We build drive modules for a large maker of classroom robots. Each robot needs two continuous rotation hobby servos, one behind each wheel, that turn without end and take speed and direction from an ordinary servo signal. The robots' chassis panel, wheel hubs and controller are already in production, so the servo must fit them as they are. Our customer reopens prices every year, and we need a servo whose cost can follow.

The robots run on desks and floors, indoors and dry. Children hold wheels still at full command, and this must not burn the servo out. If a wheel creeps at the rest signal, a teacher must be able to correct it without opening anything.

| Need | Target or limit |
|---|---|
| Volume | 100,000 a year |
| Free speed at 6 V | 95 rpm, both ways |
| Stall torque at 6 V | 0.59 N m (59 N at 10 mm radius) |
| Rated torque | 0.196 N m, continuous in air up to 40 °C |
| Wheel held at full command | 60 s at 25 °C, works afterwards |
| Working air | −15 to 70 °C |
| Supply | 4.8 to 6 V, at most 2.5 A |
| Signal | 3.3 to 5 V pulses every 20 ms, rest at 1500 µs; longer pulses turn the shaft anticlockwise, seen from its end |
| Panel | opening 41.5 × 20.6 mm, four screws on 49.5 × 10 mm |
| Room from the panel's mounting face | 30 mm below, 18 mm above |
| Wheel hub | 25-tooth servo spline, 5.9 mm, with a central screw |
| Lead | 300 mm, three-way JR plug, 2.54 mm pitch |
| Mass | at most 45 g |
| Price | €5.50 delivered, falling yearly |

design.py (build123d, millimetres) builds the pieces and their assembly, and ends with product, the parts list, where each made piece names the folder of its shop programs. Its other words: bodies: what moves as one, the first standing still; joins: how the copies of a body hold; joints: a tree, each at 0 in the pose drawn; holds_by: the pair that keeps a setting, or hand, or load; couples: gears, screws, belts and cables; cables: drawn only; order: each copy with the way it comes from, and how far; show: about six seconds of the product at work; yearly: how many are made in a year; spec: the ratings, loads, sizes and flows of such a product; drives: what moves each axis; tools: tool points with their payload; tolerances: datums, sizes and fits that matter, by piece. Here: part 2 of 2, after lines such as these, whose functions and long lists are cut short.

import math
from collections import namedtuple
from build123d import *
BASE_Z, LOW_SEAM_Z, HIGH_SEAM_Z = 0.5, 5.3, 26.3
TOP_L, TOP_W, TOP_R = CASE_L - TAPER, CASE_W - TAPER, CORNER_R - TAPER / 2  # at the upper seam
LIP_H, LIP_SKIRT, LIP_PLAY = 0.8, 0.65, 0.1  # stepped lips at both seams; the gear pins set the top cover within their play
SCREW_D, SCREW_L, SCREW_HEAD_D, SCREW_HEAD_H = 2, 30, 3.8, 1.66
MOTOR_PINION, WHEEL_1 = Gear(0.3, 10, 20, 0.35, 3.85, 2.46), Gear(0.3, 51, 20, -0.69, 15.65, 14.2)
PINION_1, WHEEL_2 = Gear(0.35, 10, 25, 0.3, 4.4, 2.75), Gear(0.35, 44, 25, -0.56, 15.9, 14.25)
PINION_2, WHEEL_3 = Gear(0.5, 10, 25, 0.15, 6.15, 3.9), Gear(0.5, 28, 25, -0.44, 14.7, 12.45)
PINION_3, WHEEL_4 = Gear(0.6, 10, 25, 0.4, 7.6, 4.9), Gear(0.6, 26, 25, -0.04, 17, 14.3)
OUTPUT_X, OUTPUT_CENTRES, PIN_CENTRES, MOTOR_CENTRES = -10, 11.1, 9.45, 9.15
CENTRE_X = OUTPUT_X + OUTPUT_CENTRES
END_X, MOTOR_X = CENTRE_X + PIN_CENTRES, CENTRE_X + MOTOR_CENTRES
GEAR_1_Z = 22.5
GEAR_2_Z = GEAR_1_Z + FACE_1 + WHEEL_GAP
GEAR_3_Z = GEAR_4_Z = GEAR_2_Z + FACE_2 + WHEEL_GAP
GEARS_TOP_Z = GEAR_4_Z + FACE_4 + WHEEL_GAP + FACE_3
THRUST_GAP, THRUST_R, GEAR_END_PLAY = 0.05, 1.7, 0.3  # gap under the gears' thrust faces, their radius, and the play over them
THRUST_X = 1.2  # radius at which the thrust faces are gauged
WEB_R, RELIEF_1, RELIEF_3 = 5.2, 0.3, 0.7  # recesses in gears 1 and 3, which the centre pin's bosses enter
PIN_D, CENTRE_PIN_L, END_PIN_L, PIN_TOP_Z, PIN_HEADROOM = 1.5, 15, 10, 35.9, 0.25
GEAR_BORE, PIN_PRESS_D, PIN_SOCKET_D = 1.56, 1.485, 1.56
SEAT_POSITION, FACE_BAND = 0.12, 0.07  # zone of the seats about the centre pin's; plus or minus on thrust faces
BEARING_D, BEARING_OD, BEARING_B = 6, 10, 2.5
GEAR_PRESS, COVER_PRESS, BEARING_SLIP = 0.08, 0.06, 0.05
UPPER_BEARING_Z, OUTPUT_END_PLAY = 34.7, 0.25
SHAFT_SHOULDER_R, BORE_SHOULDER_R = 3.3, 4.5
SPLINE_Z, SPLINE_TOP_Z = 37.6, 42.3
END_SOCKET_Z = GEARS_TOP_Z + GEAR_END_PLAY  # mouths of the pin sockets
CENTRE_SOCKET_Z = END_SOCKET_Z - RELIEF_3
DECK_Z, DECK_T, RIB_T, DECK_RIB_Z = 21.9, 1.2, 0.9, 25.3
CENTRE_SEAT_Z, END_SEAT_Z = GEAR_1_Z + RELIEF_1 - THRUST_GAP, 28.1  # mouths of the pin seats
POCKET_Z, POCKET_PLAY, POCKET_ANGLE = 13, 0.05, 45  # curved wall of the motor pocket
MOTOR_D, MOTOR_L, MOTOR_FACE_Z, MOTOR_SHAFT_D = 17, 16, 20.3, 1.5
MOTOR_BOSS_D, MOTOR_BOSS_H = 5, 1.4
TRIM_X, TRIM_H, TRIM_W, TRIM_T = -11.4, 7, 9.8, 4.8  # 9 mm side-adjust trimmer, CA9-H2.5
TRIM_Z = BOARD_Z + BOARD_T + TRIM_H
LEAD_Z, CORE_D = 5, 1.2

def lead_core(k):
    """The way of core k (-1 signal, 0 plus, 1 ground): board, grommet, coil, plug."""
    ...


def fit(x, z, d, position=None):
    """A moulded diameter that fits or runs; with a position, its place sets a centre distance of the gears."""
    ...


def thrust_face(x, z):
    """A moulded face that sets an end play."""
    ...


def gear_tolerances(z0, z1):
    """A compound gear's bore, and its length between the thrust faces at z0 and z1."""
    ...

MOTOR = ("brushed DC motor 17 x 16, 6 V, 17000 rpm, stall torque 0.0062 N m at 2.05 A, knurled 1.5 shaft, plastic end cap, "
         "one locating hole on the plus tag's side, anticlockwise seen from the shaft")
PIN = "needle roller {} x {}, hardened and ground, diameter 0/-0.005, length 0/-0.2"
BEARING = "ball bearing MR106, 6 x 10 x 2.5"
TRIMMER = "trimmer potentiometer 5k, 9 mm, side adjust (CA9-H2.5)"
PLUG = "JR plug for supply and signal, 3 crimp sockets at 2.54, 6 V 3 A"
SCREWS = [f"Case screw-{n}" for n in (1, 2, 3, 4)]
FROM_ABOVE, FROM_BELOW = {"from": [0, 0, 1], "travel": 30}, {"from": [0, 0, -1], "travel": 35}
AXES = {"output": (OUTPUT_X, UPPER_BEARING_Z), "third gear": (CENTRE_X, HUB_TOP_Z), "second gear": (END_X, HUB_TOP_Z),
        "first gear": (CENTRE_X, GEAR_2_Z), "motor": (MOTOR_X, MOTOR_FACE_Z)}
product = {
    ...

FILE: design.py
    "pieces": {
        "Top cover": {"folder": "top_cover", "material": "PA6-GF30", "finish": "black plastic"},
        "Middle case": {"folder": "middle_case", "material": "PA6-GF30", "finish": "black plastic"},
        "Bottom cover": {"folder": "bottom_cover", "material": "PA6-GF30", "finish": "black plastic"},
        "Output gear": {"folder": "output_gear", "material": "acetal (POM)", "finish": "white plastic"},
        "Third gear": {"folder": "third_gear", "material": "acetal (POM)", "finish": "white plastic"},
        "Second gear": {"folder": "second_gear", "material": "acetal (POM)", "finish": "white plastic"},
        "First gear": {"folder": "first_gear", "material": "acetal (POM)", "finish": "white plastic"},
        "Motor pinion": {"folder": "motor_pinion", "material": "brass C360", "finish": "brass"},
        "Grommet": {"folder": "grommet", "material": "TPE", "finish": "black rubber"},
        "Label": {"folder": "label", "material": "PET", "finish": "white plastic"},
        "Control board": {"folder": "control_board", "material": "FR4", "finish": "green plastic"},
        "Centre pin": {"bought": PIN.format(PIN_D, CENTRE_PIN_L), "material": "hardened steel", "finish": "ground steel", "grams": 0.2},
        "End pin": {"bought": PIN.format(PIN_D, END_PIN_L), "material": "hardened steel", "finish": "ground steel", "grams": 0.1},
        "Bearing inner ring": {"bought": BEARING, "material": "bearing steel", "finish": "ground steel", "grams": 0.2},
        "Bearing outer ring": {"bought": BEARING, "material": "bearing steel", "finish": "ground steel", "grams": 0.4},
        "Motor can": {"bought": MOTOR, "material": "steel", "finish": "zinc steel", "grams": 11.5},
        "Motor rotor": {"bought": MOTOR, "material": "steel", "finish": "copper", "grams": 4.5},
        "Trimmer body": {"bought": TRIMMER, "material": "PA6-GF30", "finish": "blue plastic", "grams": 0.6},
        "Trimmer rotor": {"bought": TRIMMER, "material": "PA6", "finish": "dark grey plastic", "grams": 0.1},
        "Case screw": {"bought": f"TAPPING {SCREW_D}x{SCREW_L}", "finish": "blackened steel"},
        "Plug housing": {"bought": PLUG, "material": "PA6", "finish": "black plastic", "grams": 0.25},
        "Plug contact": {"bought": PLUG, "material": "phosphor bronze", "finish": "gold", "grams": 0.07},
    },
    "bodies": {
        "case": [],
        "output": ["Output gear-1", "Bearing outer ring-1", "Bearing inner ring-2"],
        "third gear": ["Third gear-1"],
        "second gear": ["Second gear-1"],
        "first gear": ["First gear-1"],
        "motor": ["Motor rotor-1", "Motor pinion-1"],
        "trimmer": ["Trimmer rotor-1"],
    },
    "joins": [
        ["Centre pin-1", "Middle case-1", "press"],
        ["End pin-1", "Middle case-1", "press"],
        ["Bearing outer ring-1", "Output gear-1", "press"],
        ["Bearing outer ring-2", "Top cover-1", "press"],
        ["Motor pinion-1", "Motor rotor-1", "press"],
        ["Motor can-1", "Middle case-1", "glue"],
        ["Motor can-1", "Control board-1", "solder"],
        ["Trimmer body-1", "Control board-1", "solder"],
        ["Label-1", "Top cover-1", "glue"],
    ],
    "joints": [
        *[{"name": name, "type": "hinge", "on": "case", "moves": name, "at": [x, 0, z], "axis": [0, 0, 1]} for name, (x, z) in AXES.items()],
        {"name": "trim", "type": "hinge", "on": "case", "moves": "trimmer", "at": [TRIM_X, 0, TRIM_Z], "axis": [1, 0, 0], "range": [-110, 110],
         "holds_by": ["Trimmer rotor-1", "Trimmer body-1"]},
    ],
    "couples": [
        {"follows": "third gear", "drive": "output", "ratio": -WHEEL_4.teeth / PINION_3.teeth, "between": ["Third gear-1", "Output gear-1"]},
        {"follows": "second gear", "drive": "third gear", "ratio": -WHEEL_3.teeth / PINION_2.teeth, "between": ["Second gear-1", "Third gear-1"]},
        {"follows": "first gear", "drive": "second gear", "ratio": -WHEEL_2.teeth / PINION_1.teeth, "between": ["First gear-1", "Second gear-1"]},
        {"follows": "motor", "drive": "first gear", "ratio": -WHEEL_1.teeth / MOTOR_PINION.teeth, "between": ["Motor pinion-1", "First gear-1"]},
    ],
    "tools": [{"on": "Output gear-1", "at": [OUTPUT_X, 0, SPLINE_TOP_Z], "payload_kg": 2}],
    # At 6 V, after the losses in lead, bridge, shunt and four meshes of 90%: 96 rpm running free and 0.59 N m stalled.
    "drives": [{"joint": "output", "by": ["Motor can-1", "Motor rotor-1"], "rated": 0.196, "peak": 0.59, "speed": 570, "brake": False}],
    # The regulator U2 makes 3.3 V, 4 mA, for the controller U1 and the trimmer.
    # Motor: from the bridge Q1 to Q4 (4 A), through its two tags, which are soldered in the board.
    # The deck's peg lets it seat one way only, its plus tag at M1.1: seen from above, long pulses turn the spline anticlockwise, short ones clockwise.
    # Command: pulses of 3.3 to 5 V by the white core to U1; the trimmer RV1 sets the rest point.
    # Heat: the closed case sheds the 3.2 W of the rated load at a rise of about 46 K inside, so that load lasts in air up to 45 C, and
    # for some minutes in warmer air. U1 lowers its current limit as the board warms, stops at 100 C, and rests a stalled motor after 8 s.
    # There is no holding brake, encoder or stop button: without pulses the bridge is off.
    "cables": [{"d": CORE_D, "finish": f"{colour} plastic", "through": lead_core(k)} for k, colour in ((-1, "white"), (0, "red"), (1, "black"))],
    "order": [
        {"put": ["Middle case-1"]},
        {"group": "motor", "steps": [{"put": ["Motor can-1", "Motor rotor-1"]}, {"put": ["Motor pinion-1"], **FROM_ABOVE}]},
        {"put": ["@motor"], **FROM_BELOW},
        {"group": "board", "steps": [{"put": ["Control board-1"]}, {"put": ["Trimmer body-1", "Trimmer rotor-1"], **FROM_ABOVE}]},
        {"put": ["@board"], **FROM_BELOW},
        # Grommet and plug are already on the lead, which is soldered to the board; they come in with it
        {"put": ["Grommet-1"], **FROM_BELOW},
        {"put": ["Plug housing-1", "Plug contact-1", "Plug contact-2", "Plug contact-3"], "from": [1, 0, 0], "travel": 15},
        {"put": ["Centre pin-1", "End pin-1"], **FROM_ABOVE},
        {"put": ["First gear-1"], **FROM_ABOVE},
        {"put": ["Second gear-1"], **FROM_ABOVE},
        {"group": "output", "steps": [
            {"put": ["Output gear-1"]},
            {"put": ["Bearing inner ring-1", "Bearing outer ring-1"], **FROM_BELOW}]},
        {"put": ["@output"], **FROM_ABOVE},
        {"put": ["Third gear-1"], **FROM_ABOVE},  # then the teeth and pins get silicone grease, which isn't a piece
        {"group": "cover", "steps": [
            {"put": ["Top cover-1"]},
            {"put": ["Bearing inner ring-2", "Bearing outer ring-2"], **FROM_BELOW}]},
        {"put": ["@cover"], **FROM_ABOVE},
        {"put": ["Bottom cover-1"], **FROM_BELOW},
        {"put": SCREWS, **FROM_BELOW},
        {"put": ["Label-1"], **FROM_ABOVE},
    ],
    "show": [
        {"move": {"output": 360}, "seconds": 2.5, "steady": True},
        {"move": {"output": -180}, "seconds": 2.5, "steady": True},
        {"move": {"trim": 30}, "seconds": 0.5},
        {"move": {"output": 0, "trim": 0}, "seconds": 1},
    ],
    "tolerances": {
        "Middle case": {"general": "ISO 2768-mK",
                        "datums": [[0, TOP_W / 2 - LIP_SKIRT / 2, HIGH_SEAM_Z - LOW_SEAM_Z], [CENTRE_X + PIN_PRESS_D / 2, 0, DECK_Z - LOW_SEAM_Z]],
                        "features": [fit(CENTRE_X, DECK_Z - LOW_SEAM_Z, PIN_PRESS_D),
                                     fit(END_X, END_SEAT_Z - 1 - LOW_SEAM_Z, PIN_PRESS_D, SEAT_POSITION),
                                     fit(MOTOR_X, MOTOR_FACE_Z + 1 - LOW_SEAM_Z, MOTOR_BOSS_D + POCKET_PLAY, SEAT_POSITION),
                                     fit(OUTPUT_X, GEAR_4_Z + 1 - LOW_SEAM_Z, BEARING_D - BEARING_SLIP, SEAT_POSITION),
                                     thrust_face(CENTRE_X + THRUST_X, CENTRE_SEAT_Z - LOW_SEAM_Z), thrust_face(END_X + THRUST_X, END_SEAT_Z - LOW_SEAM_Z),
                                     thrust_face(CENTRE_X, PIN_TOP_Z - CENTRE_PIN_L - LOW_SEAM_Z), thrust_face(END_X, PIN_TOP_Z - END_PIN_L - LOW_SEAM_Z),
                                     thrust_face(OUTPUT_X - SHAFT_SHOULDER_R + 0.1, GEAR_4_Z - LOW_SEAM_Z)]},
        "Top cover": {"general": "ISO 2768-mK",
                      "datums": [[0, TOP_W / 2 - LIP_SKIRT / 2, 0], [CENTRE_X + PIN_SOCKET_D / 2, 0, CENTRE_SOCKET_Z + 1 - HIGH_SEAM_Z]],
                      "features": [fit(CENTRE_X, CENTRE_SOCKET_Z + 1 - HIGH_SEAM_Z, PIN_SOCKET_D),
                                   fit(END_X, END_SOCKET_Z + 1 - HIGH_SEAM_Z, PIN_SOCKET_D, SEAT_POSITION),
                                   fit(OUTPUT_X, UPPER_BEARING_Z + 1 - HIGH_SEAM_Z, BEARING_OD - COVER_PRESS, SEAT_POSITION),
                                   thrust_face(CENTRE_X + THRUST_X, CENTRE_SOCKET_Z - HIGH_SEAM_Z), thrust_face(END_X + THRUST_X, END_SOCKET_Z - HIGH_SEAM_Z),
                                   *[thrust_face(x, PIN_TOP_Z + PIN_HEADROOM - HIGH_SEAM_Z) for x in (CENTRE_X, END_X)],
                                   thrust_face(OUTPUT_X + BORE_SHOULDER_R + 0.2, UPPER_BEARING_Z + BEARING_B - HIGH_SEAM_Z)]},
        "Output gear": {"general": "ISO 2768-mK",
                        "datums": [[BORE_SHOULDER_R + 0.2, 0, BEARING_B], [(BEARING_OD - GEAR_PRESS) / 2, 0, BEARING_B / 2]],
                        "features": [fit(0, BEARING_B / 2, BEARING_OD - GEAR_PRESS),
                                     fit(0, UPPER_BEARING_Z + 1 - GEAR_4_Z, BEARING_D - BEARING_SLIP, SEAT_POSITION),
                                     thrust_face(SHAFT_SHOULDER_R - 0.1, UPPER_BEARING_Z - OUTPUT_END_PLAY - GEAR_4_Z)]},
        "First gear": gear_tolerances(RELIEF_1, GEAR_3_Z - THRUST_GAP - GEAR_1_Z),
        "Second gear": gear_tolerances(END_SEAT_Z + THRUST_GAP - GEAR_2_Z, GEARS_TOP_Z - GEAR_2_Z),
        "Third gear": gear_tolerances(0, GEARS_TOP_Z - RELIEF_3 - GEAR_3_Z),
    },
    "spec": {"grams": 40, "size": [None, None, SPLINE_TOP_Z], "volts": 6, "watts": 4.6, "celsius": [-15, 70],  # watts at the rated torque
             "loads": [{"joint": "output", "newton_metres": 0.59}]},
}
